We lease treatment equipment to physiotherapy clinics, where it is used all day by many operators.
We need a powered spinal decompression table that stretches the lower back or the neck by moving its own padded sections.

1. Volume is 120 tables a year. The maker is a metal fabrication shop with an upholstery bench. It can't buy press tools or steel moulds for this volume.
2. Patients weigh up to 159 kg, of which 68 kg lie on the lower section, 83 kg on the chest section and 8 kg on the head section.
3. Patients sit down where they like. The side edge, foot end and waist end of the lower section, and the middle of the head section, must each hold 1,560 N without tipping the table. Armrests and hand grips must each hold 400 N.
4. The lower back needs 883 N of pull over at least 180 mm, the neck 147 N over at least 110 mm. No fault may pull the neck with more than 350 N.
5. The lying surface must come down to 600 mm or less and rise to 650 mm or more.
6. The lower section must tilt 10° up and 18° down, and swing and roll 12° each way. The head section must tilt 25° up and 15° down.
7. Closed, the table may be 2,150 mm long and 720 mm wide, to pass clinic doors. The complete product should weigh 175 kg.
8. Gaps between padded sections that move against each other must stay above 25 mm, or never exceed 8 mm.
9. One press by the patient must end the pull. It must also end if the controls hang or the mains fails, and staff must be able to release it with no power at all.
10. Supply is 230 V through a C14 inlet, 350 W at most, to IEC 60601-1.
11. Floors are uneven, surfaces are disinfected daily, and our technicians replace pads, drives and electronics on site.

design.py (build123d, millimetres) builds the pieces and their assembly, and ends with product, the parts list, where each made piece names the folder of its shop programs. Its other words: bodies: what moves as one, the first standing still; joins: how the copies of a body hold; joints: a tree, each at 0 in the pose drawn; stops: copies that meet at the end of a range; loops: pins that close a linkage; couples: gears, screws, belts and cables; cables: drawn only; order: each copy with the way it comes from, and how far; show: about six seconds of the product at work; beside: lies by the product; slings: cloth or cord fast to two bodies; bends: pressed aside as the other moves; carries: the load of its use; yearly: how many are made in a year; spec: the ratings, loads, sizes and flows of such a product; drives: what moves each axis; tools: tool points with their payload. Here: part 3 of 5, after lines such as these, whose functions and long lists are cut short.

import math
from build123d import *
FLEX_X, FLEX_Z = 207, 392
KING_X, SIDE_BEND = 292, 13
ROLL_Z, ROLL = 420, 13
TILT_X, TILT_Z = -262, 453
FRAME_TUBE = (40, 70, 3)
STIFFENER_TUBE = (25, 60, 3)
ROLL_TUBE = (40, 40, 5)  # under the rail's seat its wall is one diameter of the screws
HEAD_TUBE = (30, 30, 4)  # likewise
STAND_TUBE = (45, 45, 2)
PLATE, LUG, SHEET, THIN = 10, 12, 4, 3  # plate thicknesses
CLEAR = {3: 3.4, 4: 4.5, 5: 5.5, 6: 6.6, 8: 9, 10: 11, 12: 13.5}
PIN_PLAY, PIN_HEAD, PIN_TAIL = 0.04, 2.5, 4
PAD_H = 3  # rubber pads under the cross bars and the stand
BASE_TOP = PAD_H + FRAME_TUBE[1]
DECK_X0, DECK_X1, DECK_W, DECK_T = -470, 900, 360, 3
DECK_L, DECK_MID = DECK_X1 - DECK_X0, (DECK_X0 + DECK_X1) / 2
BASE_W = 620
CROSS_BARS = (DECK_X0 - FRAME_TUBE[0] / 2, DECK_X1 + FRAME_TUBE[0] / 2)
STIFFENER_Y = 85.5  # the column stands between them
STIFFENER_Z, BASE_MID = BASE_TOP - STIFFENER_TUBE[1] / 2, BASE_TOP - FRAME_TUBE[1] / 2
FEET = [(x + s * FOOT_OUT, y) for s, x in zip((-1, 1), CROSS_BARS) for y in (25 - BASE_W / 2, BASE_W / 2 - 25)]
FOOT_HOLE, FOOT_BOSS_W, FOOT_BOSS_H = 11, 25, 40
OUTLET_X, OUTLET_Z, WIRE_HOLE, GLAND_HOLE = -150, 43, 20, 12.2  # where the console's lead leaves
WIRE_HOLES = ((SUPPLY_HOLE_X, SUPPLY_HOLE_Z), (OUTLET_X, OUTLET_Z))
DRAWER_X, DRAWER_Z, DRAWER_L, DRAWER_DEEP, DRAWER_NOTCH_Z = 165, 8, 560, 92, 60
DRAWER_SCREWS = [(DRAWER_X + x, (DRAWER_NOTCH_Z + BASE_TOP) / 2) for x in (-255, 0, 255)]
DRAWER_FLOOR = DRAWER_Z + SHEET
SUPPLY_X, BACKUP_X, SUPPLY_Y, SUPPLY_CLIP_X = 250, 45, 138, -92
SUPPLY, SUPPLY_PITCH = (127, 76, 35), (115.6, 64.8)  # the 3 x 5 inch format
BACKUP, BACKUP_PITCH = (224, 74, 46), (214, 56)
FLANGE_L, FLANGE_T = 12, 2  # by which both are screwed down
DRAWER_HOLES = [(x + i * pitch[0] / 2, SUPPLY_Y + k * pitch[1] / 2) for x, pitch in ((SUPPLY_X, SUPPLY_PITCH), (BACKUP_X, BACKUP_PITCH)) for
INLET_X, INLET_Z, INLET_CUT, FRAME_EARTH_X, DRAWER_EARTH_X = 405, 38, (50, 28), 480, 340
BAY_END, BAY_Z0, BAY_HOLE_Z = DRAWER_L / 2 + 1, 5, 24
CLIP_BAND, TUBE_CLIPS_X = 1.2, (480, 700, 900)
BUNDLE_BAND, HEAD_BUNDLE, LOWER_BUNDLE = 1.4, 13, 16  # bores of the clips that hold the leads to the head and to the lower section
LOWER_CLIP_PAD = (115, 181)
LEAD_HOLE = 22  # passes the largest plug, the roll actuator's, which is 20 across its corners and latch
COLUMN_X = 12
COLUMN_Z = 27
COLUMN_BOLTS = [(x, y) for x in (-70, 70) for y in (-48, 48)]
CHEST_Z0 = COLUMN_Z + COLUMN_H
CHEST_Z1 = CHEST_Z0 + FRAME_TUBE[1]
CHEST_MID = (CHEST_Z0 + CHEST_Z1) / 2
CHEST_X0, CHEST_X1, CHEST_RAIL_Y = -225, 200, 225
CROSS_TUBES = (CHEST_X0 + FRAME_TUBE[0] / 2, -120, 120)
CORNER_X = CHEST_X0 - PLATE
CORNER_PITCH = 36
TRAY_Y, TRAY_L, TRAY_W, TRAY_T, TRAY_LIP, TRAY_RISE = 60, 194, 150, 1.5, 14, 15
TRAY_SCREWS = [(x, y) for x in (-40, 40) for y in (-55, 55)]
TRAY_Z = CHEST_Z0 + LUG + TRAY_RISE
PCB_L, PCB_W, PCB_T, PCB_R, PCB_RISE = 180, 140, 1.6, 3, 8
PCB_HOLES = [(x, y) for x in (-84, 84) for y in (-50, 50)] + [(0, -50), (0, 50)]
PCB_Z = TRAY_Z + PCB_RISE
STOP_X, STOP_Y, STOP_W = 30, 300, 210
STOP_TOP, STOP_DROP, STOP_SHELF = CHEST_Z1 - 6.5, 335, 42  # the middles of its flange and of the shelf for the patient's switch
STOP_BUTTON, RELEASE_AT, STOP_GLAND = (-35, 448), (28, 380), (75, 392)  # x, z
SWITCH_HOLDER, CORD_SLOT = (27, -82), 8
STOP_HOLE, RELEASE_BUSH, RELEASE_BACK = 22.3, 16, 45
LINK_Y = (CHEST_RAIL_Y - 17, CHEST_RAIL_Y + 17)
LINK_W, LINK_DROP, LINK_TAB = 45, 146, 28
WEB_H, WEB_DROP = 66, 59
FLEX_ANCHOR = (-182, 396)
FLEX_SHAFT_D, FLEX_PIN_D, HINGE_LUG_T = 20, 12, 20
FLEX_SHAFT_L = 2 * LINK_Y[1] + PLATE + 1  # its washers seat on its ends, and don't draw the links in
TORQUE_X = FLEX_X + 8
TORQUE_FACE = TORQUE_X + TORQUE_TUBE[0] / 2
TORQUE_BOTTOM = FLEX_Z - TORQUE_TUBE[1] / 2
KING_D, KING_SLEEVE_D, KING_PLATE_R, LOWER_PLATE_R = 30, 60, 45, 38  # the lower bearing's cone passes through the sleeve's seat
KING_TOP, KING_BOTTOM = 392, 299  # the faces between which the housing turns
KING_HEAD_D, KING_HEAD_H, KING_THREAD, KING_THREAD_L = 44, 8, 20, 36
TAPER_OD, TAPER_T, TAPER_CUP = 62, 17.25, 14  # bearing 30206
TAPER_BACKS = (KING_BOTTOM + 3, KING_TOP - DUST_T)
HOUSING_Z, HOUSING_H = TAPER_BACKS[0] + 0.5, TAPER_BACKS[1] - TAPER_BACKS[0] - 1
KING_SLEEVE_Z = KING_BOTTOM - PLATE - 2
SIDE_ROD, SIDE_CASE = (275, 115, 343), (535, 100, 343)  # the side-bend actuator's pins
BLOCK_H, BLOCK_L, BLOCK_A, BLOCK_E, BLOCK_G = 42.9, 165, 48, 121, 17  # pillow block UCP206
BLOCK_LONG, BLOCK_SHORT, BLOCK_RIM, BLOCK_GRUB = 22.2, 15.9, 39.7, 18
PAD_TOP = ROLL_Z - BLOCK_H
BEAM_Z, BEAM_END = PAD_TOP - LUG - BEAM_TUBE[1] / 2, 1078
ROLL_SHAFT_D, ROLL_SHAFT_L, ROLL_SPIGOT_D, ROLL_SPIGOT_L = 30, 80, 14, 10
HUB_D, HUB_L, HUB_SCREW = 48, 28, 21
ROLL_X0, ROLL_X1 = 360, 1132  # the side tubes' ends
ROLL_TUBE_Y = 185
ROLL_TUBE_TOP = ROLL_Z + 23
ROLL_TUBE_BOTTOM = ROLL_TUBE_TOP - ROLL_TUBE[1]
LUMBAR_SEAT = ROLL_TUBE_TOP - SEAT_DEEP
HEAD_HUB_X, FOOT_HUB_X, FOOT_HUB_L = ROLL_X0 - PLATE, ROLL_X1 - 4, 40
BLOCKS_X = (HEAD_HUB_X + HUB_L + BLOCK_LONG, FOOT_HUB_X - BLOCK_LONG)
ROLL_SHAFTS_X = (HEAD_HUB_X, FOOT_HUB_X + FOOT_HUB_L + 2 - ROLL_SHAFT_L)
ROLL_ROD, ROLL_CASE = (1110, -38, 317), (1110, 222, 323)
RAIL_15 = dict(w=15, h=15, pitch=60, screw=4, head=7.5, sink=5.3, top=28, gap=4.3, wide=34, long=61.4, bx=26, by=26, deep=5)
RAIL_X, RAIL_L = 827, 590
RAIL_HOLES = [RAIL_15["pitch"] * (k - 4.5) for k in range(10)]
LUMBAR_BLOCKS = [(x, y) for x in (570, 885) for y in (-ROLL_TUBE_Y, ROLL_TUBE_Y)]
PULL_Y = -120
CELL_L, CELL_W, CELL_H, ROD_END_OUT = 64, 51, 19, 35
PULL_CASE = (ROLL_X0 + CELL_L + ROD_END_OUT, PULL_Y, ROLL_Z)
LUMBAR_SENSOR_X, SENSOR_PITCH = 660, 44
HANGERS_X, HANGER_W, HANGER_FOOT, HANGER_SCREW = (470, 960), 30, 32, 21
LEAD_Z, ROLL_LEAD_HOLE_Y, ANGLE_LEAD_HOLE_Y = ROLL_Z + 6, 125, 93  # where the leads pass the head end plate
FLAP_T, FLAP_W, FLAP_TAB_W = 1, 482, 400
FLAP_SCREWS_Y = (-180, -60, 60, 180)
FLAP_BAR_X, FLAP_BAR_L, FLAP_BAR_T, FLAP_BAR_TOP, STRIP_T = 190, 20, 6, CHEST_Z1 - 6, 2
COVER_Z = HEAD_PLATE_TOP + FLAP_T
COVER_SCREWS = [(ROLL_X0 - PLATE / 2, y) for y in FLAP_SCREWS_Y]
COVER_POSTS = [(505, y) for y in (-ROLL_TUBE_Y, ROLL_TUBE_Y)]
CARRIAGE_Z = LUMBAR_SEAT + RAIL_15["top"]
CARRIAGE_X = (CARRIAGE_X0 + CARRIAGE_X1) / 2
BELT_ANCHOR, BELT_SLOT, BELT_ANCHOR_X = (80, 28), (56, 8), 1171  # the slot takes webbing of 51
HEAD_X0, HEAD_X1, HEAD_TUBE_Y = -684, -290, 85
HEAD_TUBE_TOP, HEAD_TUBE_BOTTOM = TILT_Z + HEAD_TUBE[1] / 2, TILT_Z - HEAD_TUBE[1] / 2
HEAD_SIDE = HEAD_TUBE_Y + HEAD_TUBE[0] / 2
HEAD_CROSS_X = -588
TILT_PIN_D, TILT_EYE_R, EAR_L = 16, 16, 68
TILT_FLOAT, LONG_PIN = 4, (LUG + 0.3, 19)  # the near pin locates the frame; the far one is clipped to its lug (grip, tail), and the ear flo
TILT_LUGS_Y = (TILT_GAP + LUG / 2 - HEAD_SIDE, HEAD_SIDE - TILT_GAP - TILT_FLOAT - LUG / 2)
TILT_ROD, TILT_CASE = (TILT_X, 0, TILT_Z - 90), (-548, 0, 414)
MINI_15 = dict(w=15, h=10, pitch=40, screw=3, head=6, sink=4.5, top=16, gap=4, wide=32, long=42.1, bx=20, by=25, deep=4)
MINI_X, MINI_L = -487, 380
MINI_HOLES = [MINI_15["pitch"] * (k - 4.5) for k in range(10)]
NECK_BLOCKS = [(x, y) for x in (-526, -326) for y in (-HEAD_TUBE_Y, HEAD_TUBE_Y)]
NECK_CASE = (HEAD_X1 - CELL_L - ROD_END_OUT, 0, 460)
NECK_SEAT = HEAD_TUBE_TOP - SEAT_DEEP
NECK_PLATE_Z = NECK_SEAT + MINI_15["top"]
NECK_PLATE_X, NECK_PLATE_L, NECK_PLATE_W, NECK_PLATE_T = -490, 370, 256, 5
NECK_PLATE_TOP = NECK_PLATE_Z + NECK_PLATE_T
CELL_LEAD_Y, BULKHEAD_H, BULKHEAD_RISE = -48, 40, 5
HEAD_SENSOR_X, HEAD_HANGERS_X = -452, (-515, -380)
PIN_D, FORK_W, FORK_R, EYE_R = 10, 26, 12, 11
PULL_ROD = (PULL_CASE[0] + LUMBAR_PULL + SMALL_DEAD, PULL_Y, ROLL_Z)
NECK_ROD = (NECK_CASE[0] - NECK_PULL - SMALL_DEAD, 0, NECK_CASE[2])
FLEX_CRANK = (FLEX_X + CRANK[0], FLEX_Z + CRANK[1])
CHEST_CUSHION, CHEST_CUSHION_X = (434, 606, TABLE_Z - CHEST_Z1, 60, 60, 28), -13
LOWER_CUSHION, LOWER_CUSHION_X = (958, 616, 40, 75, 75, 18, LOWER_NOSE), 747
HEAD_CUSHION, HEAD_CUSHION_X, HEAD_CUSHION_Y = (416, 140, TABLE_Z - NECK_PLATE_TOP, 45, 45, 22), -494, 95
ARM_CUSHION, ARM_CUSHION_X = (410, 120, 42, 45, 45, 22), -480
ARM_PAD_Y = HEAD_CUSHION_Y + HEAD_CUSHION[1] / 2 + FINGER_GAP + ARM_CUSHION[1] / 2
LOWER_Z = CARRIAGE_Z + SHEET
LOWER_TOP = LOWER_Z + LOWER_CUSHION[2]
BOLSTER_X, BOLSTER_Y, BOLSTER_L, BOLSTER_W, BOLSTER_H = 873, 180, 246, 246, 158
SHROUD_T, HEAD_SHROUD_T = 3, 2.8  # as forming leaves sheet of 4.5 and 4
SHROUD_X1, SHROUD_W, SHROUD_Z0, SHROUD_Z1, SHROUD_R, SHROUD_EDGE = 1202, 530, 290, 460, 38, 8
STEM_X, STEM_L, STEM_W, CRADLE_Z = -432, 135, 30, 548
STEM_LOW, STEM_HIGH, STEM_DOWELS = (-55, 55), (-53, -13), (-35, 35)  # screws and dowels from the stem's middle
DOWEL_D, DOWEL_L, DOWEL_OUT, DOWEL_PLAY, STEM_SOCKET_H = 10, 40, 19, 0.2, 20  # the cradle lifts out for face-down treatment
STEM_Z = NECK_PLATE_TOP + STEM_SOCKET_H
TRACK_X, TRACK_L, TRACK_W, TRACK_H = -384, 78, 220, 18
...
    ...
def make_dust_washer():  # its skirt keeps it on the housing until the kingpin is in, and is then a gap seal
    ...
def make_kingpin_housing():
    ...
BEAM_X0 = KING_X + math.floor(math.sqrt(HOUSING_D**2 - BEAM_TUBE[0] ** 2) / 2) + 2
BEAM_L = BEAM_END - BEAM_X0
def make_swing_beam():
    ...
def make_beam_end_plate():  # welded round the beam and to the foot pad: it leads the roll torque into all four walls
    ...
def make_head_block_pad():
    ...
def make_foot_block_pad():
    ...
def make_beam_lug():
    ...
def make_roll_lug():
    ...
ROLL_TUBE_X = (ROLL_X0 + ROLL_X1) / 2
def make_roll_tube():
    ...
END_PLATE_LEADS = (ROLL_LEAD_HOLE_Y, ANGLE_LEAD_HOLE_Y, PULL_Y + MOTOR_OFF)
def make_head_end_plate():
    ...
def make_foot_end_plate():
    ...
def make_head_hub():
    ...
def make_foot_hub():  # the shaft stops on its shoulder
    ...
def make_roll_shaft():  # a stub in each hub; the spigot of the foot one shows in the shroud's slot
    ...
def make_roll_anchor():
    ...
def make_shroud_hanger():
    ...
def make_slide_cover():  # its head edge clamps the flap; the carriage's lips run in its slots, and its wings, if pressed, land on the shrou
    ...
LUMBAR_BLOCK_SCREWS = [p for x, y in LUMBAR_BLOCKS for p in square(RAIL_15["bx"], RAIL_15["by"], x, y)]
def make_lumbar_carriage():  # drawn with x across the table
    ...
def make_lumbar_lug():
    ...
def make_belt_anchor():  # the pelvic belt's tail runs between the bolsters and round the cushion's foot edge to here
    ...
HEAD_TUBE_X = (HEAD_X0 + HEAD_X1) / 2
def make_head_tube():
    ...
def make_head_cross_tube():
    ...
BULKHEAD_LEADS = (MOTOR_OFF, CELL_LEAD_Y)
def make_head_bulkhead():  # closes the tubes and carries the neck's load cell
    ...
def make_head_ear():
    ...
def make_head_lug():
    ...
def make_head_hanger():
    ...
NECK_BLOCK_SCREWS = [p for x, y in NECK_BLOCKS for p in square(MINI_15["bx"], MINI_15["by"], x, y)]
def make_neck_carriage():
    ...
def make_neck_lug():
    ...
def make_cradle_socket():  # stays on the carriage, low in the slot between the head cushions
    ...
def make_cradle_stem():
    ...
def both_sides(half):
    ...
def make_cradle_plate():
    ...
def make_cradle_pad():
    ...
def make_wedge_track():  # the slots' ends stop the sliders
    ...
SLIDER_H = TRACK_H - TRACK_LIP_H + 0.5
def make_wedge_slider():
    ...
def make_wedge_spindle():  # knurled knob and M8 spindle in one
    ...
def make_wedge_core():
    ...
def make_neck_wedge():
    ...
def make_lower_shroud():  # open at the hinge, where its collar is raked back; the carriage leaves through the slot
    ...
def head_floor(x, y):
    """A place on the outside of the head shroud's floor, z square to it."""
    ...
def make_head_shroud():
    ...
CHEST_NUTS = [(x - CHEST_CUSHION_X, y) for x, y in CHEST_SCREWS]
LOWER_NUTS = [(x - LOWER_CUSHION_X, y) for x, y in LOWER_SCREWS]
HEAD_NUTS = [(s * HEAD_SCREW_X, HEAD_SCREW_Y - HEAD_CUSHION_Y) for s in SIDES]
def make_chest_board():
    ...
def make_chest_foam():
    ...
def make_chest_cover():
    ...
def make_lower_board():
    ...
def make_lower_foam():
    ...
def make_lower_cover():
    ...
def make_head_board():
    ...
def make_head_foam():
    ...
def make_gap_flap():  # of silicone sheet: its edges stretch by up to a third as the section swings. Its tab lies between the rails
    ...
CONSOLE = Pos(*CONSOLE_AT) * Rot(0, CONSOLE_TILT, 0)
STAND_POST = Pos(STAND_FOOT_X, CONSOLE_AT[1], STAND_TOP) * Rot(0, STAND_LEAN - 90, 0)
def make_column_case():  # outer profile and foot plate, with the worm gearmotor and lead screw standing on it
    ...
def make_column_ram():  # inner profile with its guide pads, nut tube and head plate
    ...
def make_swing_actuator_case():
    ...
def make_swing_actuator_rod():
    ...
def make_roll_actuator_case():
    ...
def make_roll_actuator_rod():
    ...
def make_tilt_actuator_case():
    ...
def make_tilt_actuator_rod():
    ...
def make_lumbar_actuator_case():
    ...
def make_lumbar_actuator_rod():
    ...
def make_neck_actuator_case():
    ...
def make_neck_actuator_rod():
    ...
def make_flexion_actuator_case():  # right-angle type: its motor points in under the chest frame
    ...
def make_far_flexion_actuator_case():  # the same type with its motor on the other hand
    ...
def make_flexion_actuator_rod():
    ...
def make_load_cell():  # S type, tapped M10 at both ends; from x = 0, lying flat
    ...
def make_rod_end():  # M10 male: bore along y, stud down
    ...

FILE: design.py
def rail_section(size, play):
    w, h = size["w"] / 2 + play, size["h"]
    return both_sides([(-play, -w), (0.45 * h, -w), (0.58 * h, 1.5 - w), (0.68 * h, 1.5 - w), (0.8 * h, -w), (h + play, -w)])


def profile_rail(size, length, holes):
    with BuildPart() as unit:
        with BuildSketch(Plane((0, 0, 0), (0, 0, 1), (1, 0, 0))):
            add(rail_section(size, 0))
        extrude(amount=length / 2, both=True)
        with Locations(*[(x, 0, size["h"]) for x in holes]):
            CounterBoreHole((size["screw"] + 0.5) / 2, size["head"] / 2, size["sink"])
    return unit.part


def rail_block(size):
    with BuildPart() as unit:
        with Locations((0, 0, size["gap"])):
            Box(0.68 * size["long"], size["wide"], size["top"] - size["gap"], align=LOW)
            Box(size["long"], size["wide"] - 1, size["top"] - size["gap"] - 1, align=LOW)
        with BuildSketch(Plane((0, 0, 0), (0, 0, 1), (1, 0, 0))):
            add(rail_section(size, 0.05))
        extrude(amount=size["long"], both=True, mode=Mode.SUBTRACT)
        with Locations(*[(x, y, size["top"]) for x, y in square(size["bx"], size["by"])]):
            Cylinder(size["screw"] / 2, size["deep"], align=HIGH, mode=Mode.SUBTRACT)
    return unit.part


def make_lumbar_rail():
    return profile_rail(RAIL_15, RAIL_L, RAIL_HOLES)


def make_lumbar_block():
    return rail_block(RAIL_15)


def make_neck_rail():
    return profile_rail(MINI_15, MINI_L, MINI_HOLES)


def make_neck_block():
    return rail_block(MINI_15)


def make_pillow_block_housing():  # with the insert's outer ring; the shaft lies along x
    hub_r = 84 - BLOCK_H
    with BuildPart() as unit:
        extrude(panel(BLOCK_A, BLOCK_L, 14), amount=BLOCK_G)
        with BuildSketch(Plane.YZ.offset(0)):
            with Locations((0, BLOCK_H)):
                add(eye(hub_r, (-46, 8 - BLOCK_H), (46, 8 - BLOCK_H)))
        extrude(amount=14.5, both=True)
        with Locations(Pos(0, 0, BLOCK_H) * TO_FEET):
            Hole(BLOCK_RIM / 2 + 0.05)
            with Locations((0, 0, 9.5), Pos(0, 0, -9.5) * DOWN):
                Cylinder(29, 10, align=LOW, mode=Mode.SUBTRACT)
            Cylinder(BLOCK_RIM / 2 + 4.05, 10.1, mode=Mode.SUBTRACT)  # the ball track
        with BuildSketch():
            with Locations(*[(0, s * BLOCK_E / 2) for s in SIDES]):
                SlotOverall(21, 17, rotation=90)
        extrude(amount=BLOCK_G, mode=Mode.SUBTRACT)
    return unit.part


def make_pillow_block_ring():  # inner ring with its balls; the grub screws are at the long end, +x
    a, b = ROLL_SHAFT_D / 2, BLOCK_RIM / 2
    with BuildPart() as unit:
        with Locations(Pos(0, 0, BLOCK_H) * TO_FEET):
            add(turned((a, -BLOCK_SHORT), (b, -BLOCK_SHORT), (b, -5), (b + 4, -5), (b + 4, 5), (b, 5), (b, BLOCK_LONG), (a, BLOCK_LONG)))
        with Locations((BLOCK_GRUB, 0, BLOCK_H)):
            Cylinder(3, b, align=LOW, mode=Mode.SUBTRACT)
    return unit.part


RACE_APEX, RACE_ANGLE = -100.1, 13.85  # the outer race of a 30206


def make_taper_cup():
    return turned((0.05 - RACE_APEX * tan(RACE_ANGLE), 0), (TAPER_OD / 2, 0, 1), (TAPER_OD / 2, TAPER_CUP), (0.05 + (TAPER_CUP - RACE_APEX) * tan(RACE_ANGLE), TAPER_CUP))


def make_taper_cone():  # inner ring; its rollers and cage are drawn as one ring
    rollers = [((z - RACE_APEX) * tan(RACE_ANGLE), z) for z in (2.6, 13.4)]
    return turned((KING_D / 2, 1.25), (19.2, 1.25), (19.2, 3.3), *rollers, (22.8, 14.2), (22.8, TAPER_T), (KING_D / 2, TAPER_T, 1))


def flanged_bush(bore, outside, length, flange):
    wall = (outside - bore) / 2
    return turned((bore / 2, wall - length), (outside / 2 - 0.2, wall - length), (outside / 2, wall - length + 0.6), (outside / 2, 0), (flange / 2, 0), (flange / 2, wall), (bore / 2, wall))


def flanged_unit(size, pitch):
    length, width, height = size
    with BuildPart() as unit:
        Box(length - 2 * FLANGE_L, width, height, align=LOW)
        Box(length, width, FLANGE_T, align=LOW)
        Box(length, 36, 18, align=LOW)  # screw terminals under their guards
        with Locations(*square(*pitch)):
            Hole(CLEAR[3] / 2)
    return unit.part


def make_power_supply():  # 24 V at -x, mains at +x; its base plate gives its heat to the drawer
    return flanged_unit(SUPPLY, SUPPLY_PITCH)


def make_battery_backup():  # in at +x; out, with its mains-good contact, at -x
    return flanged_unit(BACKUP, BACKUP_PITCH)


def make_mains_inlet():
    with BuildPart() as unit:
        extrude(outline((-25, -5, 4), (-16, -27, 2), (16, -27, 2), (25, -5, 4), (25, 5, 4), (16, 27, 2), (-16, 27, 2), (-25, 5, 4)), amount=3)
        extrude(panel(INLET_CUT[1] - 0.4, INLET_CUT[0] - 0.4, 2.3), amount=-24)
        with BuildSketch(Plane.XY.offset(3)):
            add(outline((-12.3, -21.8), (12.3, -21.8), (12.3, -10.2), (7.3, -5.2), (-7.3, -5.2), (-12.3, -10.2)))
        extrude(amount=-16.5, mode=Mode.SUBTRACT)
        with Locations((-7, -15.5, -14), (7, -15.5, -14), (0, -11.5, -14)):
            Box(2, 4, 15.5, align=LOW)
        with Locations((0, 1.5, 3)):  # drawer for the two fuses
            Box(24, 9, 1, align=LOW)
        with Locations((0, 16, 3)):  # rocker
            Box(18, 12, 3, align=LOW)
        with Locations((-20, 0, 0), (20, 0, 0)):
            Hole(CLEAR[3] / 2)
    return unit.part


def make_stop_button():  # the collar seats on z = 0
    return turned((0, -47), (10, -47), (10, -13), (11, -13), (11, 0), (14.7, 0), (14.7, 11), (9, 11), (9, 20), (20, 20), (20, 34, 6), (0, 39))


def make_release_handle():  # the collar seats on z = 0; both Bowden cables leave its back
    r = RELEASE_BUSH / 2
    with BuildPart() as unit:
        add(turned((0, -RELEASE_BACK), (r - 1, -RELEASE_BACK), (r - 1, -10), (r, -10), (r, 0), (11, 0), (11, 5), (4, 5), (4, 26), (0, 26)))
        with Locations(Pos(0, 0, 29) * TO_FEET):
            add(turned((0, -25), (7, -25, 4), (7, 25, 4), (0, 25)))
    return unit.part


def make_patient_switch():  # hangs by its collar
    return turned((0, -75), (5, -75), (10.5, -60), (10.5, 0), (14, 0), (14, 14, 3), (7, 14), (7, 20, 2), (0, 20))


def make_inclinometer():
    with BuildPart() as unit:
        extrude(panel(56, 28, 4), amount=4)
        Box(32, 28, 18, align=LOW)
        with Locations(*[(s * SENSOR_PITCH / 2, 0, 0) for s in SIDES]):
            Hole(CLEAR[3] / 2)
    return unit.part


def make_panel_computer():  # its glass stands in the console's window
    with BuildPart() as unit:
        with BuildSketch(Plane.XY.offset(-CONSOLE_T)):
            add(panel(*PANEL[:2], 6))
        extrude(amount=-PANEL[2])
        with Locations((0, 0, -CONSOLE_T)):
            Box(*SCREEN, CONSOLE_T - 0.5, align=LOW)
        with Locations(*[(x, y, -CONSOLE_T - PANEL[2]) for x, y in square(VESA, VESA)]):
            Cylinder(2, 9, align=LOW, mode=Mode.SUBTRACT)
    return unit.part


def star_knob(d, hub_h, height):
    with BuildPart() as knob:
        with BuildSketch(Plane.XY.offset(hub_h)) as star:
            Circle(d / 2)
            with PolarLocations(0.6 * d, 7):
                Circle(0.17 * d, mode=Mode.SUBTRACT)
            fillet(star.vertices(), 0.07 * d)
        extrude(amount=height - hub_h)
        fillet(knob.edges().group_by(Axis.Z)[-1], 2)
        Cylinder(9, hub_h, align=LOW)
    return knob.part


def make_post_knob():
    with BuildPart() as unit:
        add(star_knob(46, 12, 23))
        Cylinder(4, KNOB_BUSH, align=LOW, mode=Mode.SUBTRACT)
    return unit.part


def make_arm_knob():
    with BuildPart() as unit:
        add(star_knob(42, 5, 18))
        add(turned((0, -KNOB_STUD), (3.3, -KNOB_STUD), (4, 0.7 - KNOB_STUD), (4, 0), (0, 0)))
    return unit.part


POST_BOLT_L = 150


def make_post_bolt():
    with BuildPart() as unit:
        add(turned((0, -POST_BOLT_L), (3.4, -POST_BOLT_L), (4, 0.6 - POST_BOLT_L), (4, 0), (10, 0), (10, 1), (6, 3.6), (0, 4.5)))
        extrude(panel(8, 8, 0.6), amount=-5)
    return unit.part


def make_levelling_foot():  # stands on z = 0; its stud has a hexagon socket
    with BuildPart() as unit:
        add(turned((0, 0), (20, 0), (20, 5, 2), (9, 8), (9, 14), (5, 14), (5, 53), (4, 54), (0, 54)))
        with BuildSketch(Plane.XY.offset(54)):
            RegularPolygon(2.5, 6, major_radius=False)
        extrude(amount=-5, mode=Mode.SUBTRACT)
    return unit.part


def make_tee_nut():  # its prongs bite into the plywood and are not drawn
    return turned((3, -7.7), (3.9, -7.7), (3.9, 0), (9.5, 0), (9.5, 1.3), (3, 1.3))


def tube_plug(stock):  # drawn with its ribs squeezed to the tube's bore
    w, h, wall = stock
    with BuildPart() as unit:
        extrude(panel(w, h, wall + 1), amount=3)
        extrude(panel(w - 2 * wall, h - 2 * wall, 1), amount=-12)
        extrude(panel(w - 2 * wall - 5, h - 2 * wall - 5, 1), amount=-12, mode=Mode.SUBTRACT)
    return unit.part


def make_ring_terminal():  # its barrel points along x
    with BuildPart() as unit:
        add(plate(eye(4.75, (9, -2), (9, 2)), 0.8, [(0, 0, 5.3)]))
        with Locations(Pos(8, 0, 2.2) * TO_FEET):
            Cylinder(2.2, 10, align=LOW)
    return unit.part


def make_grommet():  # for a 20 hole in a wall of 3
    return turned((7.5, -7), (9.5, -7), (10.8, -3), (10, -3), (10, 0), (12.5, 0), (12.5, 2, 1), (7.5, 2))


def p_clip(d, band=CLIP_BAND, width=10, hole=4.4):  # lies on z = 0, round a cable along y; its legs point along x
    r, end = d / 2 + band, clip_screw(d) + width / 2
    with BuildPart() as unit:
        with BuildSketch(Plane.XZ):
            Rectangle(end, 2 * band, align=Align.MIN)
            with Locations((0, r)):
                Circle(r)
                Circle(d / 2, mode=Mode.SUBTRACT)
        extrude(amount=width / 2, both=True)
        fillet(unit.edges().filter_by(Axis.Z).group_by(Axis.X)[-1], 4)
        with Locations((clip_screw(d), 0, 0)):
            Hole(hole / 2)
    return unit.part


def bundle_clip(d):
    return p_clip(d, BUNDLE_BAND, 12, 5.3)


def make_gland():
    with BuildPart() as unit:
        add(turned((3.3, -8), (6, -8), (6, 5.5), (8.3, 5.5), (8.3, 17), (6, 22), (3.3, 22)))
        add(nut(12, 15, 3.5))
    return unit.part


def make_rubber_pad():
    return turned((0, -PAD_H), (12.6, -PAD_H), (15, 0), (0, 0))


def screw(d, length, head):
    """A screw with a hexagon socket: head is its half section, from the shank outward."""
    with BuildPart() as unit:
        add(turned((0, -length), (0.39 * d, -length), (d / 2, 0.11 * d - length), *head, (0, head[-1][1])))
        with BuildSketch(Plane.XY.offset(head[-1][1])):
            RegularPolygon(0.31 * d, 6, major_radius=False)
        extrude(amount=-0.4 * d, mode=Mode.SUBTRACT)
    return unit.part


def cap_screw(d, length):
    r = {3: 5.5, 4: 7, 5: 8.5, 6: 10, 10: 16, 12: 18}[d] / 2
    return screw(d, length, [(d / 2, 0), (r, 0), (r, 0.9 * d), (0.9 * r, d)])


def button_screw(d, length):
    r = {3: 5.7, 4: 7.6, 5: 9.5, 6: 10.5, 8: 14}[d] / 2
    return screw(d, length, [(d / 2, 0), (r, 0), (r, 0.08 * d), (0.85 * r, 0.3 * d), (0.39 * d, 0.55 * d)])


def flat_screw(d, length):
    return screw(d, length, [(d / 2, -0.62 * d), (1.12 * d, 0)])


def set_screw(d, length):
    return screw(d, length, [(d / 2, 0)])


def nut(d, flats, height):
    with BuildPart() as unit:
        with BuildSketch():
            RegularPolygon(flats / 2, 6, major_radius=False)
            Circle(d / 2, mode=Mode.SUBTRACT)
        extrude(amount=height)
    return unit.part


def make_cradle_dowel():
    r = DOWEL_D / 2
    return turned((0, 0), (r - 1, 0), (r, 1), (r, DOWEL_L - 1), (r - 1, DOWEL_L), (0, DOWEL_L))


def make_kingpin_nut():
    with BuildPart() as unit:
        add(nut(KING_THREAD, 30, 18))
        add(turned((10, 18), (14.1, 18), (12, 24), (10, 24)))
    return unit.part


def e_clip(shaft):  # open toward +x
    groove, outside, thickness = CLIP[shaft]
    with BuildPart() as unit:
        add(ring(outside, groove, thickness))
        Box(outside, 0.85 * groove, 3 * thickness, align=(Align.MIN, Align.CENTER, Align.CENTER), mode=Mode.SUBTRACT)
    return unit.part


# ======================================================================== places

ORIGIN = Location()
FLEX_AXIS, TILT_AXIS = (FLEX_X, 0, FLEX_Z), (TILT_X, 0, TILT_Z)
SIDEWAYS = {-1: TO_NEAR, 1: TO_FAR}
FACING = {-1: HALF, 1: ORIGIN}
OUTWARD = {-1: HALF * QUARTER, 1: QUARTER}


def between(case, rod, motor):
    """The places of an actuator's two pins: x toward the rod, y toward the motor."""
    way = (Vector(rod) - Vector(case)).normalized()
    return [Location(Plane(pin, way, way.cross(Vector(motor)))) for pin in (case, rod)]


FLEX_DRIVE, FAR_FLEX_DRIVE = (between(*[(x, s * CHEST_RAIL_Y, z) for x, z in (FLEX_ANCHOR, FLEX_CRANK)], (0, 1, 0)) for s in SIDES)
SIDE_DRIVE, ROLL_DRIVE, TILT_DRIVE = between(SIDE_CASE, SIDE_ROD, (0, 0, 1)), between(ROLL_CASE, ROLL_ROD, (-1, 0, 0)), between(TILT_CASE, TILT_ROD, (0, 1, 0))
LUMBAR_DRIVE, NECK_DRIVE = between(PULL_CASE, PULL_ROD, (0, 1, 0)), between(NECK_CASE, NECK_ROD, (0, 1, 0))
ROD_PIN_TURNS = ((SIDE_DRIVE, Rot(0, 180, 0)), (ROLL_DRIVE, Rot(0, 0, 180)), (TILT_DRIVE, Rot(0, 180, 0)), (LUMBAR_DRIVE, Rot(0, -90, 0)), (NECK_DRIVE, Rot(0, 180, 0)))  # so that pin and clip have a way in
ACTUATOR_PINS = [place * TO_FAR * Pos(0, 0, FORK_W / 2) for (case, rod), turn in ROD_PIN_TURNS for place in (case, rod * turn)]
FLEX_PINS = [Pos(x, s * (LINK_Y[1] + PLATE / 2), z) * SIDEWAYS[s] * OUTWARD[-s] for s in SIDES for x, z in (FLEX_ANCHOR, FLEX_CRANK)]
TILT_PINS = [Pos(TILT_X, y, TILT_Z) * TO_NEAR * OUTWARD[-1] for y in (-HEAD_SIDE - LUG - 0.15, TILT_LUGS_Y[1] - LUG / 2)]
SHAFT_ENDS = [Pos(FLEX_X, s * FLEX_SHAFT_L / 2, FLEX_Z) * SIDEWAYS[s] for s in SIDES]
FLEX_BUSHES = [Pos(FLEX_X, y + s * t / 2, FLEX_Z) * SIDEWAYS[s] for y, t, s in ((-CHEST_RAIL_Y, HINGE_LUG_T, -1), (-CHEST_RAIL_Y, HINGE_LUG_T, 1), (CHEST_RAIL_Y, LUG, 1))]
TAPERS = [Pos(KING_X, 0, TAPER_BACKS[0] + TAPER_T) * DOWN, Pos(KING_X, 0, TAPER_BACKS[1] - TAPER_T)]
PILLOWS = [Pos(x, 0, PAD_TOP) * FACING[s] for x, s in zip(BLOCKS_X, SIDES)]
PILLOW_BOLTS = [Pos(x, s * BLOCK_E / 2, PAD_TOP + BLOCK_G) for x in BLOCKS_X for s in SIDES]
HUBS = [Pos(x, 0, ROLL_Z) * ACROSS for x in (HEAD_HUB_X, FOOT_HUB_X)]
CELLS = [Pos(ROLL_X0, PULL_Y, ROLL_Z), Pos(HEAD_X1, 0, NECK_CASE[2]) * HALF]
SENSORS = [Pos(LUMBAR_SENSOR_X, ROLL_TUBE_Y, ROLL_TUBE_BOTTOM) * DOWN, Pos(HEAD_SENSOR_X, HEAD_TUBE_Y, HEAD_TUBE_BOTTOM) * DOWN]
HANGERS = [Pos(x, s * (ROLL_TUBE_Y + ROLL_TUBE[0] / 2), SHROUD_Z0 + SHROUD_T) * OUTWARD[s] for x in HANGERS_X for s in SIDES]
HEAD_HANGERS = [head_floor(x, s * HEAD_SIDE) * Pos(0, 0, HEAD_SHROUD_T) * OUTWARD[s] for x in HEAD_HANGERS_X for s in SIDES]
SHROUD_FIXINGS = [place * Pos(-HANGER_SCREW, 0, -wall) * DOWN for places, wall in ((HANGERS, SHROUD_T), (HEAD_HANGERS, HEAD_SHROUD_T)) for place in places]
CHEST_PAD, LOWER_PAD = Pos(CHEST_CUSHION_X, 0, CHEST_Z1), Pos(LOWER_CUSHION_X, 0, LOWER_Z)
HEAD_PADS = [Pos(HEAD_CUSHION_X, s * HEAD_CUSHION_Y, NECK_PLATE_TOP) * FACING[s] for s in SIDES]
ARM_PADS = [Pos(ARM_CUSHION_X, s * ARM_PAD_Y, ARM_Z) for s in SIDES]
PAD_NUTS = [(CHEST_PAD, CHEST_NUTS, FRAME_TUBE[2]), (LOWER_PAD, LOWER_NUTS, SHEET), *[(p, HEAD_NUTS, NECK_PLATE_T) for p in HEAD_PADS], *[(p, ARM_NUTS, ARM_PLATE_T) for p in ARM_PADS]]
PAD_SCREWS = [p for pad, nuts, under in PAD_NUTS for p in [pad * Pos(x, y, -under) * DOWN for x, y in nuts]]
BOLSTERS = [Pos(BOLSTER_X, s * BOLSTER_Y, LOWER_TOP) for s in SIDES]
SLIDERS = [Pos(TRACK_X, s * WEDGE_Y, TRACK_Z) * FACING[s] for s in SIDES]
SPINDLES = [Pos(TRACK_X, s * TRACK_W / 2, TRACK_Z + TRACK_DEEP / 2) * SIDEWAYS[s] * OUTWARD[-s] for s in SIDES]
POSTS = [Pos(POST_X, s * POST_Y, POST_Z + FRICTION_T) for s in SIDES]
SLEEVES = [Pos(BAR_X, s * ARM_Y, BAR_Z0 + SLEEVE_H / 2) * TO_FEET for s in SIDES]
CORNER_BOLTS = [Pos(x, s * y, CHEST_MID + k * CORNER_PITCH / 2) * TO_HEAD for x, y in ((CORNER_X - FLAT_T, POST_Y), (CORNER_X - BAR, ARM_Y)) for s in SIDES for k in SIDES]
DRAWER_FACE = DECK_W / 2 + SHEET
INLET = Pos(INLET_X, DRAWER_FACE, INLET_Z) * TO_FAR * QUARTER
EARTHS = [Pos(x, y, INLET_Z) * TO_FAR for x, y in ((FRAME_EARTH_X, DECK_W / 2), (DRAWER_EARTH_X, DRAWER_FACE))]
EARTH_SEATS = [stud * Pos(0, 0, -SHEET) * DOWN for stud in EARTHS]
COLUMN_AT = Pos(COLUMN_X, 0, 0)
STOP_PANEL = Pos(STOP_X, STOP_Y, STOP_DROP) * QUARTER
STOP_BUTTONS = [STOP_PANEL * on_stop_panel(*STOP_BUTTON), CONSOLE * Pos(CONSOLE_STOP[0], CONSOLE_W / 2, CONSOLE_STOP[1]) * TO_FAR]
GLANDS = [Pos(OUTLET_X, DECK_W / 2, OUTLET_Z) * TO_FAR, STOP_PANEL * on_stop_panel(*STOP_GLAND), STAND_POST * Pos(STAND_GLAND, 0, -STAND_TUBE[1] / 2 - GLAND_BOSS_H) * DOWN]

BAY_GROMMETS = [Pos(DRAWER_X + s * (BAY_END + THIN), SUPPLY_Y, BAY_HOLE_Z) * turn for s, turn in zip(SIDES, (TO_HEAD, TO_FEET))]
RELEASE = STOP_PANEL * on_stop_panel(*RELEASE_AT)
SUPPLY_CLIP = Pos(SUPPLY_CLIP_X, SUPPLY_Y, DRAWER_FLOOR) * OUTWARD[-1]
CLIP_PAD = Pos(*LOWER_CLIP_PAD, CHEST_Z0 - PLATE)
LOWER_CLIP = CLIP_PAD * Pos(0, -clip_screw(LOWER_BUNDLE), 0) * QUARTER * DOWN
LEAD_BUSHES = [Pos(HEAD_HUB_X, y, LEAD_Z) * TO_HEAD for y in END_PLATE_LEADS] + [Pos(HEAD_X1 + PLATE, y, TILT_Z + BULKHEAD_RISE) * TO_FEET for y in BULKHEAD_LEADS]
TUBE_CLIPS = [Pos(x, ROLL_TUBE_Y - ROLL_TUBE[0] / 2, LEAD_Z) * TO_NEAR * OUTWARD[-1] for x in TUBE_CLIPS_X]
STAND_X = (STAND_X0 + STAND_X1) / 2
WASHER = {4: (4.3, 12, 1), 6: (6.4, 12, 1.6), 8: (8.4, 24, 2), 12: (13, 30, 6), 20: (21, 37, 3)}  # bore, outside, thickness


def washer(d):
    bore, outside, thickness = WASHER[d]
    return ring(outside, bore, thickness)


def on_washer(places, d):
    return [place * Pos(0, 0, WASHER[d][2]) for place in places]


def clips(pins, d, grip=None):
    return [pin * Pos(0, 0, -(grip or GRIP[d]) - CLIP[d][2]) for pin in pins]


def at(places, piece):
    return [place * piece for place in places]


def above(points, z, turn=ORIGIN, frame=ORIGIN):
    return [frame * Pos(x, y, z) * turn for x, y in points]


def pair(x, y, z, turn=ORIGIN):
    return [Pos(x, s * y, z) * turn for s in SIDES]


if __name__ == "__main__":
    assembly = Compound(children=[
        # base
        *at([Pos(x, 0, BASE_MID) * QUARTER for x in CROSS_BARS], make_cross_bar()),  # Cross bar
        *at([Pos(x, s * (BASE_W / 2 - THIN), BASE_MID) * SIDEWAYS[s] for x in CROSS_BARS for s in SIDES] + pair(CHEST_X1, CHEST_RAIL_Y, CHEST_MID, ACROSS), make_tube_cap()),  # Tube cap
        *at(pair(DECK_MID, STIFFENER_Y, STIFFENER_Z), make_stiffener()),  # Stiffener
        Pos(DECK_MID, (SHEET - DECK_W) / 2, BASE_MID) * TO_NEAR * make_near_skirt(),  # Near skirt-1
        Pos(DECK_MID, (DECK_W - SHEET) / 2, BASE_MID) * TO_NEAR * make_far_skirt(),  # Far skirt-1
        Pos(0, 0, BASE_TOP) * make_deck(),  # Deck-1
        Pos(COLUMN_X, 0, COLUMN_Z - LUG) * make_column_seat(),  # Column seat-1
        *at([Pos(DRAWER_X + s * (BAY_END + THIN / 2), 0, 0) * ACROSS for s in SIDES], make_bay_wall()),  # Bay wall
        *at([Pos(x, y, BASE_TOP - FOOT_BOSS_H) * FACING[1 if x > 0 else -1] for x, y in FEET], make_foot_boss()),  # Foot boss
        *at(above(FEET, 0), make_levelling_foot()),  # Levelling foot
        *at(above([(x, s * (BASE_W / 2 - 25)) for x in CROSS_BARS for s in SIDES] + square(STAND_X1 - STAND_X0 - 60, STAND_W - 60, STAND_X, CONSOLE_AT[1]), PAD_H), make_rubber_pad()),  # Rubber pad
        Pos(DRAWER_X, DECK_W / 2, DRAWER_Z) * QUARTER * make_mains_drawer(),  # Mains drawer-1
        *at([Pos(x, DRAWER_FACE, z) * TO_FAR for x, z in DRAWER_SCREWS], button_screw(4, 8)),  # Drawer screw
        Pos(SUPPLY_X, SUPPLY_Y, DRAWER_FLOOR) * make_power_supply(),  # Power supply-1
        Pos(BACKUP_X, SUPPLY_Y, DRAWER_FLOOR) * make_battery_backup(),  # Battery backup-1
        *at(above(DRAWER_HOLES, DRAWER_FLOOR + FLANGE_T), button_screw(3, 6)),  # Supply screw
        *at(EARTHS, button_screw(5, 16)),  # Earth stud
        *at([seat * Pos(0, 0, z) for seat in EARTH_SEATS for z in (0, 5.5)], nut(5, 8, 4.7)),  # Earth nut
        *at([seat * Pos(0, 0, 4.7) for seat in EARTH_SEATS], make_ring_terminal()),  # Earth terminal
        SUPPLY_CLIP * p_clip(8),  # Supply lead clip-1
        *at([clip * Pos(clip_screw(d), 0, 2 * CLIP_BAND) for clip, d in zip((SUPPLY_CLIP, *TUBE_CLIPS), (8, 6, 6, 6))], button_screw(4, 8)),  # Clip screw
        INLET * make_mains_inlet(),  # Mains inlet-1
        *at(above([(-20, 0), (20, 0)], 3, frame=INLET), button_screw(3, 8)),  # Inlet screw
        *at([Pos(x, STIFFENER_Y + s * STIFFENER_TUBE[0] / 2, z) * SIDEWAYS[s] for x, z in WIRE_HOLES for s in SIDES] + BAY_GROMMETS, make_grommet()),  # Grommet
        *at(GLANDS, make_gland()),  # Cable gland
        *at([gland * Pos(0, 0, -wall) * DOWN for gland, wall in zip(GLANDS, (SHEET, THIN))], nut(12, 15, 2.8)),  # Gland nut
        # lift and chest frame
        Pos(COLUMN_X, 0, COLUMN_Z) * make_column_case(),  # Column case-1
        Pos(COLUMN_X, 0, COLUMN_Z) * make_column_ram(),  # Column ram-1
        *at(above(COLUMN_BOLTS, COLUMN_Z - LUG, DOWN, COLUMN_AT) + above(COLUMN_BOLTS, CHEST_Z0 + LUG, frame=COLUMN_AT), cap_screw(10, 30)),  # Column bolt
        *at(pair((CHEST_X0 + CHEST_X1) / 2, CHEST_RAIL_Y, CHEST_MID), make_chest_rail()),  # Chest rail
        *at([Pos(x, 0, CHEST_MID) * QUARTER for x in CROSS_TUBES], make_cross_tube()),  # Cross tube
        Pos(0, 0, CHEST_Z0) * make_column_plate(),  # Column plate-1
        *at([Pos(CHEST_X0 - PLATE / 2, 0, CHEST_MID) * FACING[s] * ACROSS for s in SIDES], make_corner_plate()),  # Corner plate
        Pos(FLEX_X, -CHEST_RAIL_Y, FLEX_Z) * TO_NEAR * make_hinge_lug(),  # Hinge lug-1
        Pos(FLEX_X, CHEST_RAIL_Y, FLEX_Z) * TO_NEAR * make_floating_lug(),  # Floating lug-1
        Pos(FLAP_BAR_X, 0, FLAP_BAR_TOP - FLAP_BAR_T) * make_flap_bar(),  # Flap bar-1
        *at([Pos(FLEX_ANCHOR[0], s * y, FLEX_ANCHOR[1]) * TO_NEAR for s in SIDES for y in LINK_Y], make_anchor_lug()),  # Anchor lug
        *at([Pos(TILT_X, y, TILT_Z) * TO_NEAR for y in TILT_LUGS_Y], make_tilt_lug()),  # Tilt lug
        Pos(*TILT_ROD) * TO_NEAR * make_tilt_anchor(),  # Tilt anchor-1
        CLIP_PAD * make_clip_pad(),  # Clip pad-1
        HEAD_CLIP * bundle_clip(HEAD_BUNDLE),  # Head bundle clip-1
        LOWER_CLIP * bundle_clip(LOWER_BUNDLE),  # Lower bundle clip-1
        *at([clip * Pos(clip_screw(d), 0, 2 * BUNDLE_BAND) for clip, d in ((HEAD_CLIP, HEAD_BUNDLE), (LOWER_CLIP, LOWER_BUNDLE))], button_screw(5, 10)),  # Bundle clip screw
        STOP_PANEL * make_stop_panel(),  # Stop panel-1
        *at(STOP_BUTTONS, make_stop_button()),  # Emergency stop button
        *at([button * Pos(0, 0, -THIN) * DOWN for button in STOP_BUTTONS], nut(22, 27, 3)),  # Stop button nut
        RELEASE * make_release_handle(),  # Release handle-1
        RELEASE * Pos(0, 0, -THIN) * DOWN * nut(RELEASE_BUSH, 19, 2.8),  # Release nut-1
        STOP_PANEL * Pos(*SWITCH_HOLDER, THIN / 2) * make_patient_switch(),  # Patient stop switch-1
        Pos(0, TRAY_Y, TRAY_Z) * make_electronics_tray(),  # Electronics tray-1
        *at(above(TRAY_SCREWS, CHEST_Z0 + LUG, frame=Pos(0, TRAY_Y, 0)), ring(10, 5.3, TRAY_RISE)),  # Tray spacer
        *at(above(TRAY_SCREWS, TRAY_Z + TRAY_T, frame=Pos(0, TRAY_Y, 0)), button_screw(5, 25)),  # Tray screw
        *at(above(PCB_HOLES, TRAY_Z, frame=Pos(0, TRAY_Y, 0)), ring(4.2, 3, PCB_RISE)),  # Standoff
        Pos(0, TRAY_Y, PCB_Z) * make_controller_board(),  # Controller board-1
        *at(above(PCB_HOLES, PCB_Z + PCB_T, frame=Pos(0, TRAY_Y, 0)), button_screw(3, 8)),  # Board screw
        # flexion
        *at(FLEX_BUSHES, flanged_bush(FLEX_SHAFT_D, FLEX_SHAFT_D + 3, 11.5, 30)),  # Flexion bush
        *at([Pos(FLEX_X, s * y, FLEX_Z) * TO_NEAR for s in SIDES for y in LINK_Y], make_drop_link()),  # Drop link
        *at(pair(TORQUE_FACE - PLATE / 2, CHEST_RAIL_Y, FLEX_Z, ACROSS), make_cheek_bridge()),  # Cheek bridge
        *at(pair(TORQUE_FACE - LINK_W + PLATE / 2, CHEST_RAIL_Y, FLEX_Z - WEB_DROP, ACROSS), make_link_web()),  # Link web
        Pos(TORQUE_X, 0, FLEX_Z) * QUARTER * make_torque_tube(),  # Torque tube-1
        *at([Pos(TORQUE_X, y, (KING_BOTTOM + TORQUE_BOTTOM) / 2) * TO_HEAD for y in (0, SIDE_ROD[1])], make_yoke_post()),  # Yoke post
        Pos(KING_X, 0, KING_TOP) * make_upper_king_plate(),  # Upper king plate-1
        Pos(KING_X, 0, KING_BOTTOM - PLATE) * make_lower_king_plate(),  # Lower king plate-1
        Pos(*SIDE_ROD) * make_yoke_lug(),  # Yoke lug-1
        Pos(*FLEX_AXIS) * TO_FAR * make_flexion_shaft(),  # Flexion shaft-1
        *at(SHAFT_ENDS, washer(8)),  # Shaft washer
        *at(on_washer(SHAFT_ENDS, 8), button_screw(8, 16)),  # Shaft screw with thread lock
        FLEX_DRIVE[0] * make_flexion_actuator_case(),  # Flexion actuator case-1
        FAR_FLEX_DRIVE[0] * make_far_flexion_actuator_case(),  # Far flexion actuator case-1
        *at([FLEX_DRIVE[1], FAR_FLEX_DRIVE[1]], make_flexion_actuator_rod()),  # Flexion actuator rod
        *at(FLEX_PINS, make_flexion_pin()),  # Flexion pin
        *at(clips(FLEX_PINS, FLEX_PIN_D), e_clip(FLEX_PIN_D)),  # Flexion pin clip
        # side bend
        Pos(KING_X, 0, KING_TOP + PLATE) * make_kingpin(),  # Kingpin-1
        Pos(KING_X, 0, KING_SLEEVE_Z) * make_kingpin_sleeve(),  # Kingpin sleeve-1
        Pos(KING_X, 0, KING_SLEEVE_Z) * DOWN * washer(KING_THREAD),  # Kingpin washer-1
        Pos(KING_X, 0, KING_SLEEVE_Z - WASHER[KING_THREAD][2]) * DOWN * make_kingpin_nut(),  # Kingpin nut-1
        Pos(KING_X, 0, TAPER_BACKS[1]) * make_dust_washer(),  # Dust washer-1
        *at(TAPERS, make_taper_cone()),  # Taper bearing cone
        *at(TAPERS, make_taper_cup()),  # Taper bearing cup
        Pos(KING_X, 0, HOUSING_Z) * make_kingpin_housing(),  # Kingpin housing-1
        Pos(BEAM_X0 + BEAM_L / 2, 0, BEAM_Z) * make_swing_beam(),  # Swing beam-1
        Pos(BEAM_END, 0, BEAM_Z) * ACROSS * make_beam_end_plate(),  # Beam end plate-1
        Pos(*SIDE_CASE) * make_beam_lug(),  # Beam lug-1
        SIDE_DRIVE[0] * make_swing_actuator_case(),  # Swing actuator case-1
        SIDE_DRIVE[1] * make_swing_actuator_rod(),  # Swing actuator rod-1
        *at(ACTUATOR_PINS, make_actuator_pin()),  # Actuator pin
        *at(clips(ACTUATOR_PINS, PIN_D), e_clip(PIN_D)),  # Actuator pin clip
        # roll
        Pos(BLOCKS_X[0], 0, PAD_TOP - LUG) * make_head_block_pad(),  # Head block pad-1
        Pos(BLOCKS_X[1], 0, PAD_TOP - LUG) * make_foot_block_pad(),  # Foot block pad-1
        Pos(*ROLL_ROD) * ACROSS * make_roll_lug(),  # Roll lug-1
        ROLL_DRIVE[0] * make_roll_actuator_case(),  # Roll actuator case-1
        ROLL_DRIVE[1] * make_roll_actuator_rod(),  # Roll actuator rod-1
        *at(PILLOWS, make_pillow_block_housing()),  # Pillow block housing
        *at(PILLOWS, make_pillow_block_ring()),  # Pillow block ring
        *at([place * Pos(BLOCK_GRUB, 0, BLOCK_H + (ROLL_SHAFT_D - PIN_PLAY) / 2 + 6) for place in PILLOWS], set_screw(6, 6)),  # Ring set screw
        *at(PILLOW_BOLTS, washer(12)),  # Pillow block washer
        *at(on_washer(PILLOW_BOLTS, 12), cap_screw(12, 35)),  # Pillow block bolt
        *at([Pos(x, 0, ROLL_Z) * TO_FEET for x in ROLL_SHAFTS_X], make_roll_shaft()),  # Roll shaft
        HUBS[0] * make_head_hub(),  # Head hub-1
        HUBS[1] * make_foot_hub(),  # Foot hub-1
        *at([hub_at * Pos(0, (ROLL_SHAFT_D - PIN_PLAY) / 2 + 10, HUB_SCREW) * TO_FAR for hub_at in HUBS], set_screw(8, 10)),  # Hub set screw
        HUBS[0] * make_head_end_plate(),  # Head end plate-1
        Pos(ROLL_X1, 0, ROLL_Z) * ACROSS * make_foot_end_plate(),  # Foot end plate-1
        *at(pair(ROLL_TUBE_X, ROLL_TUBE_Y, ROLL_TUBE_TOP - ROLL_TUBE[1] / 2), make_roll_tube()),  # Roll tube
        Pos(*ROLL_CASE) * ACROSS * make_roll_anchor(),  # Roll anchor-1
        *at(HANGERS, make_shroud_hanger()),  # Shroud hanger
        make_lower_shroud(),  # Lower shroud-1
        *at(SHROUD_FIXINGS, washer(4)),  # Shroud washer
        *at(on_washer(SHROUD_FIXINGS, 4), button_screw(4, 8)),  # Shroud screw
        *at(SENSORS, make_inclinometer()),  # Inclinometer
        *at([place * Pos(s * SENSOR_PITCH / 2, 0, 4) for place in SENSORS for s in SIDES], button_screw(3, 8)),  # Sensor screw
        *at(TUBE_CLIPS, p_clip(6)),  # Roll lead clip
        *at(LEAD_BUSHES, flanged_bush(LEAD_HOLE - 4, LEAD_HOLE, 12, LEAD_HOLE + 4)),  # Lead bush
        make_gap_flap(),  # Gap flap-1
        Pos(FLAP_BAR_X, 0, FLAP_BAR_TOP + FLAP_T) * make_flap_strip(),  # Flap strip-1
        *at([Pos(FLAP_BAR_X, y, FLAP_BAR_TOP + FLAP_T + STRIP_T) for y in FLAP_SCREWS_Y], button_screw(4, 8)),  # Flap screw
        Pos(0, 0, COVER_Z) * make_slide_cover(),  # Slide cover-1
        *at(above(COVER_SCREWS, COVER_Z + SHEET), flat_screw(4, 16)),  # Cover screw
        *at(above(COVER_POSTS, ROLL_TUBE_TOP), ring(8, 4.3, COVER_Z - ROLL_TUBE_TOP)),  # Cover spacer
        *at(above(COVER_POSTS, COVER_Z + SHEET), flat_screw(4, 30)),  # Cover spacer screw
        # lumbar pull
        *at(pair(RAIL_X, ROLL_TUBE_Y, LUMBAR_SEAT), make_lumbar_rail()),  # Lumbar rail
        *at([Pos(RAIL_X + x, s * ROLL_TUBE_Y, LUMBAR_SEAT + RAIL_15["h"] - RAIL_15["sink"]) for x in RAIL_HOLES for s in SIDES], cap_screw(4, 16)),  # Lumbar rail screw
        *at(above(LUMBAR_BLOCKS, LUMBAR_SEAT), make_lumbar_block()),  # Lumbar block
        *at(above(LUMBAR_BLOCK_SCREWS, LOWER_Z), flat_screw(4, 8)),  # Lumbar block screw
        Pos(CARRIAGE_X, 0, CARRIAGE_Z) * QUARTER * make_lumbar_carriage(),  # Lumbar carriage-1
        Pos(*PULL_ROD) * TO_NEAR * make_lumbar_lug(),  # Lumbar lug-1
        Pos(BELT_ANCHOR_X, 0, CARRIAGE_Z - BELT_ANCHOR[1] / 2) * ACROSS * make_belt_anchor(),  # Belt anchor-1
        CELLS[0] * TO_FAR * make_load_cell(),  # Lumbar load cell-1
        CELLS[1] * make_load_cell(),  # Neck load cell-1
        *at([cell * Pos(-PLATE, 0, 0) * TO_HEAD for cell in CELLS], cap_screw(10, 25)),  # Load cell bolt
        *at([cell * Pos(CELL_L, 0, 0) * TO_FEET for cell in CELLS], nut(10, 16, 5)),  # Rod end nut
        *at([cell * Pos(CELL_L + ROD_END_OUT, 0, 0) * TO_FEET for cell in CELLS], make_rod_end()),  # Rod end
        LUMBAR_DRIVE[0] * make_lumbar_actuator_case(),  # Lumbar actuator case-1
        LUMBAR_DRIVE[1] * make_lumbar_actuator_rod(),  # Lumbar actuator rod-1
        # head tilt and neck pull
        *at(pair(HEAD_TUBE_X, HEAD_TUBE_Y, TILT_Z), make_head_tube()),  # Head tube
        Pos(HEAD_CROSS_X, 0, TILT_Z - HEAD_TUBE[1]) * QUARTER * make_head_cross_tube(),  # Head cross tube-1
        *at(pair(HEAD_X0, HEAD_TUBE_Y, TILT_Z, TO_HEAD) + [Pos(HEAD_CROSS_X, s * HEAD_SIDE, TILT_Z - HEAD_TUBE[1]) * SIDEWAYS[s] for s in SIDES], tube_plug(HEAD_TUBE)),  # Head tube plug
        Pos(HEAD_X1, 0, TILT_Z) * ACROSS * make_head_bulkhead(),  # Head bulkhead-1
        *at(pair(TILT_X, HEAD_SIDE + LUG / 2, TILT_Z, TO_NEAR), make_head_ear()),  # Head ear
        *at([Pos(TILT_X, s * HEAD_SIDE, TILT_Z) * SIDEWAYS[-s] for s in SIDES], flanged_bush(TILT_PIN_D, TILT_PIN_D + 2, 12, 24)),  # Tilt bush
        TILT_PINS[0] * make_tilt_pin(),  # Tilt pin-1
        TILT_PINS[1] * make_long_tilt_pin(),  # Long tilt pin-1
        *at(clips(TILT_PINS[:1], TILT_PIN_D) + clips(TILT_PINS[1:], TILT_PIN_D, LONG_PIN[0]), e_clip(TILT_PIN_D)),  # Tilt pin clip
        Pos(*TILT_CASE) * TO_NEAR * make_head_lug(),  # Head lug-1
        TILT_DRIVE[0] * make_tilt_actuator_case(),  # Tilt actuator case-1
        TILT_DRIVE[1] * make_tilt_actuator_rod(),  # Tilt actuator rod-1
        *at(HEAD_HANGERS, make_head_hanger()),  # Head hanger
        make_head_shroud(),  # Head shroud-1
        *at(pair(MINI_X, HEAD_TUBE_Y, NECK_SEAT), make_neck_rail()),  # Neck rail
        *at([Pos(MINI_X + x, s * HEAD_TUBE_Y, NECK_SEAT + MINI_15["h"] - MINI_15["sink"]) for x in MINI_HOLES for s in SIDES], cap_screw(3, 10)),  # Neck rail screw
        *at(above(NECK_BLOCKS, NECK_SEAT), make_neck_block()),  # Neck block
        *at(above(NECK_BLOCK_SCREWS, NECK_PLATE_TOP), flat_screw(3, 8)),  # Neck block screw
        Pos(NECK_PLATE_X, 0, NECK_PLATE_Z) * make_neck_carriage(),  # Neck carriage-1
        Pos(*NECK_ROD) * TO_NEAR * make_neck_lug(),  # Neck lug-1
        NECK_DRIVE[0] * make_neck_actuator_case(),  # Neck actuator case-1
        NECK_DRIVE[1] * make_neck_actuator_rod(),  # Neck actuator rod-1
        # head cradle
        Pos(STEM_X, 0, NECK_PLATE_TOP) * make_cradle_socket(),  # Cradle socket-1
        Pos(STEM_X, 0, STEM_Z) * make_cradle_stem(),  # Cradle stem-1
        *at([Pos(STEM_X + x, 0, STEM_Z - DOWEL_OUT) for x in STEM_DOWELS], make_cradle_dowel()),  # Cradle dowel
        *at([Pos(STEM_X + x, 0, NECK_PLATE_Z) * DOWN for x in STEM_LOW] + [Pos(STEM_X + x, 0, TRACK_Z) for x in STEM_HIGH], flat_screw(5, 16)),  # Stem screw
        Pos(TRACK_X, 0, CRADLE_Z) * make_cradle_plate(),  # Cradle plate-1
        Pos(TRACK_X, 0, TRACK_Z) * make_cradle_pad(),  # Cradle pad-1
        Pos(TRACK_X, 0, TRACK_Z) * make_wedge_track(),  # Wedge track-1
        *at(above(TRACK_SCREWS, CRADLE_Z, DOWN, Pos(TRACK_X, 0, 0)), button_screw(4, 12)),  # Track screw
        *at(SLIDERS, make_wedge_slider()),  # Wedge slider
        *at([place * Pos(0, 0, SLIDER_H) for place in SLIDERS], make_wedge_core()),  # Wedge core
        *at([place * Pos(0, 0, SLIDER_H) for place in SLIDERS], make_neck_wedge()),  # Neck wedge
        *at([place * Pos(s * CORE_SCREW, 0, 5) * DOWN for place in SLIDERS for s in SIDES], cap_screw(4, 20)),  # Core screw
        *at(SPINDLES, make_wedge_spindle()),  # Wedge spindle
        *at([place * Pos(0, 0, -TRACK_WALL - 0.2 - CLIP[SPINDLE_D][2]) for place in SPINDLES], e_clip(SPINDLE_D)),  # Spindle clip
        # upholstery
        CHEST_PAD * make_chest_board(),  # Chest board-1
        CHEST_PAD * make_chest_foam(),  # Chest foam-1
        CHEST_PAD * make_chest_cover(),  # Chest cover-1
        LOWER_PAD * make_lower_board(),  # Lower board-1
        LOWER_PAD * make_lower_foam(),  # Lower foam-1
        LOWER_PAD * make_lower_cover(),  # Lower cover-1
        *at(HEAD_PADS, make_head_board()),  # Head board
        *at(HEAD_PADS, make_head_foam()),  # Head foam
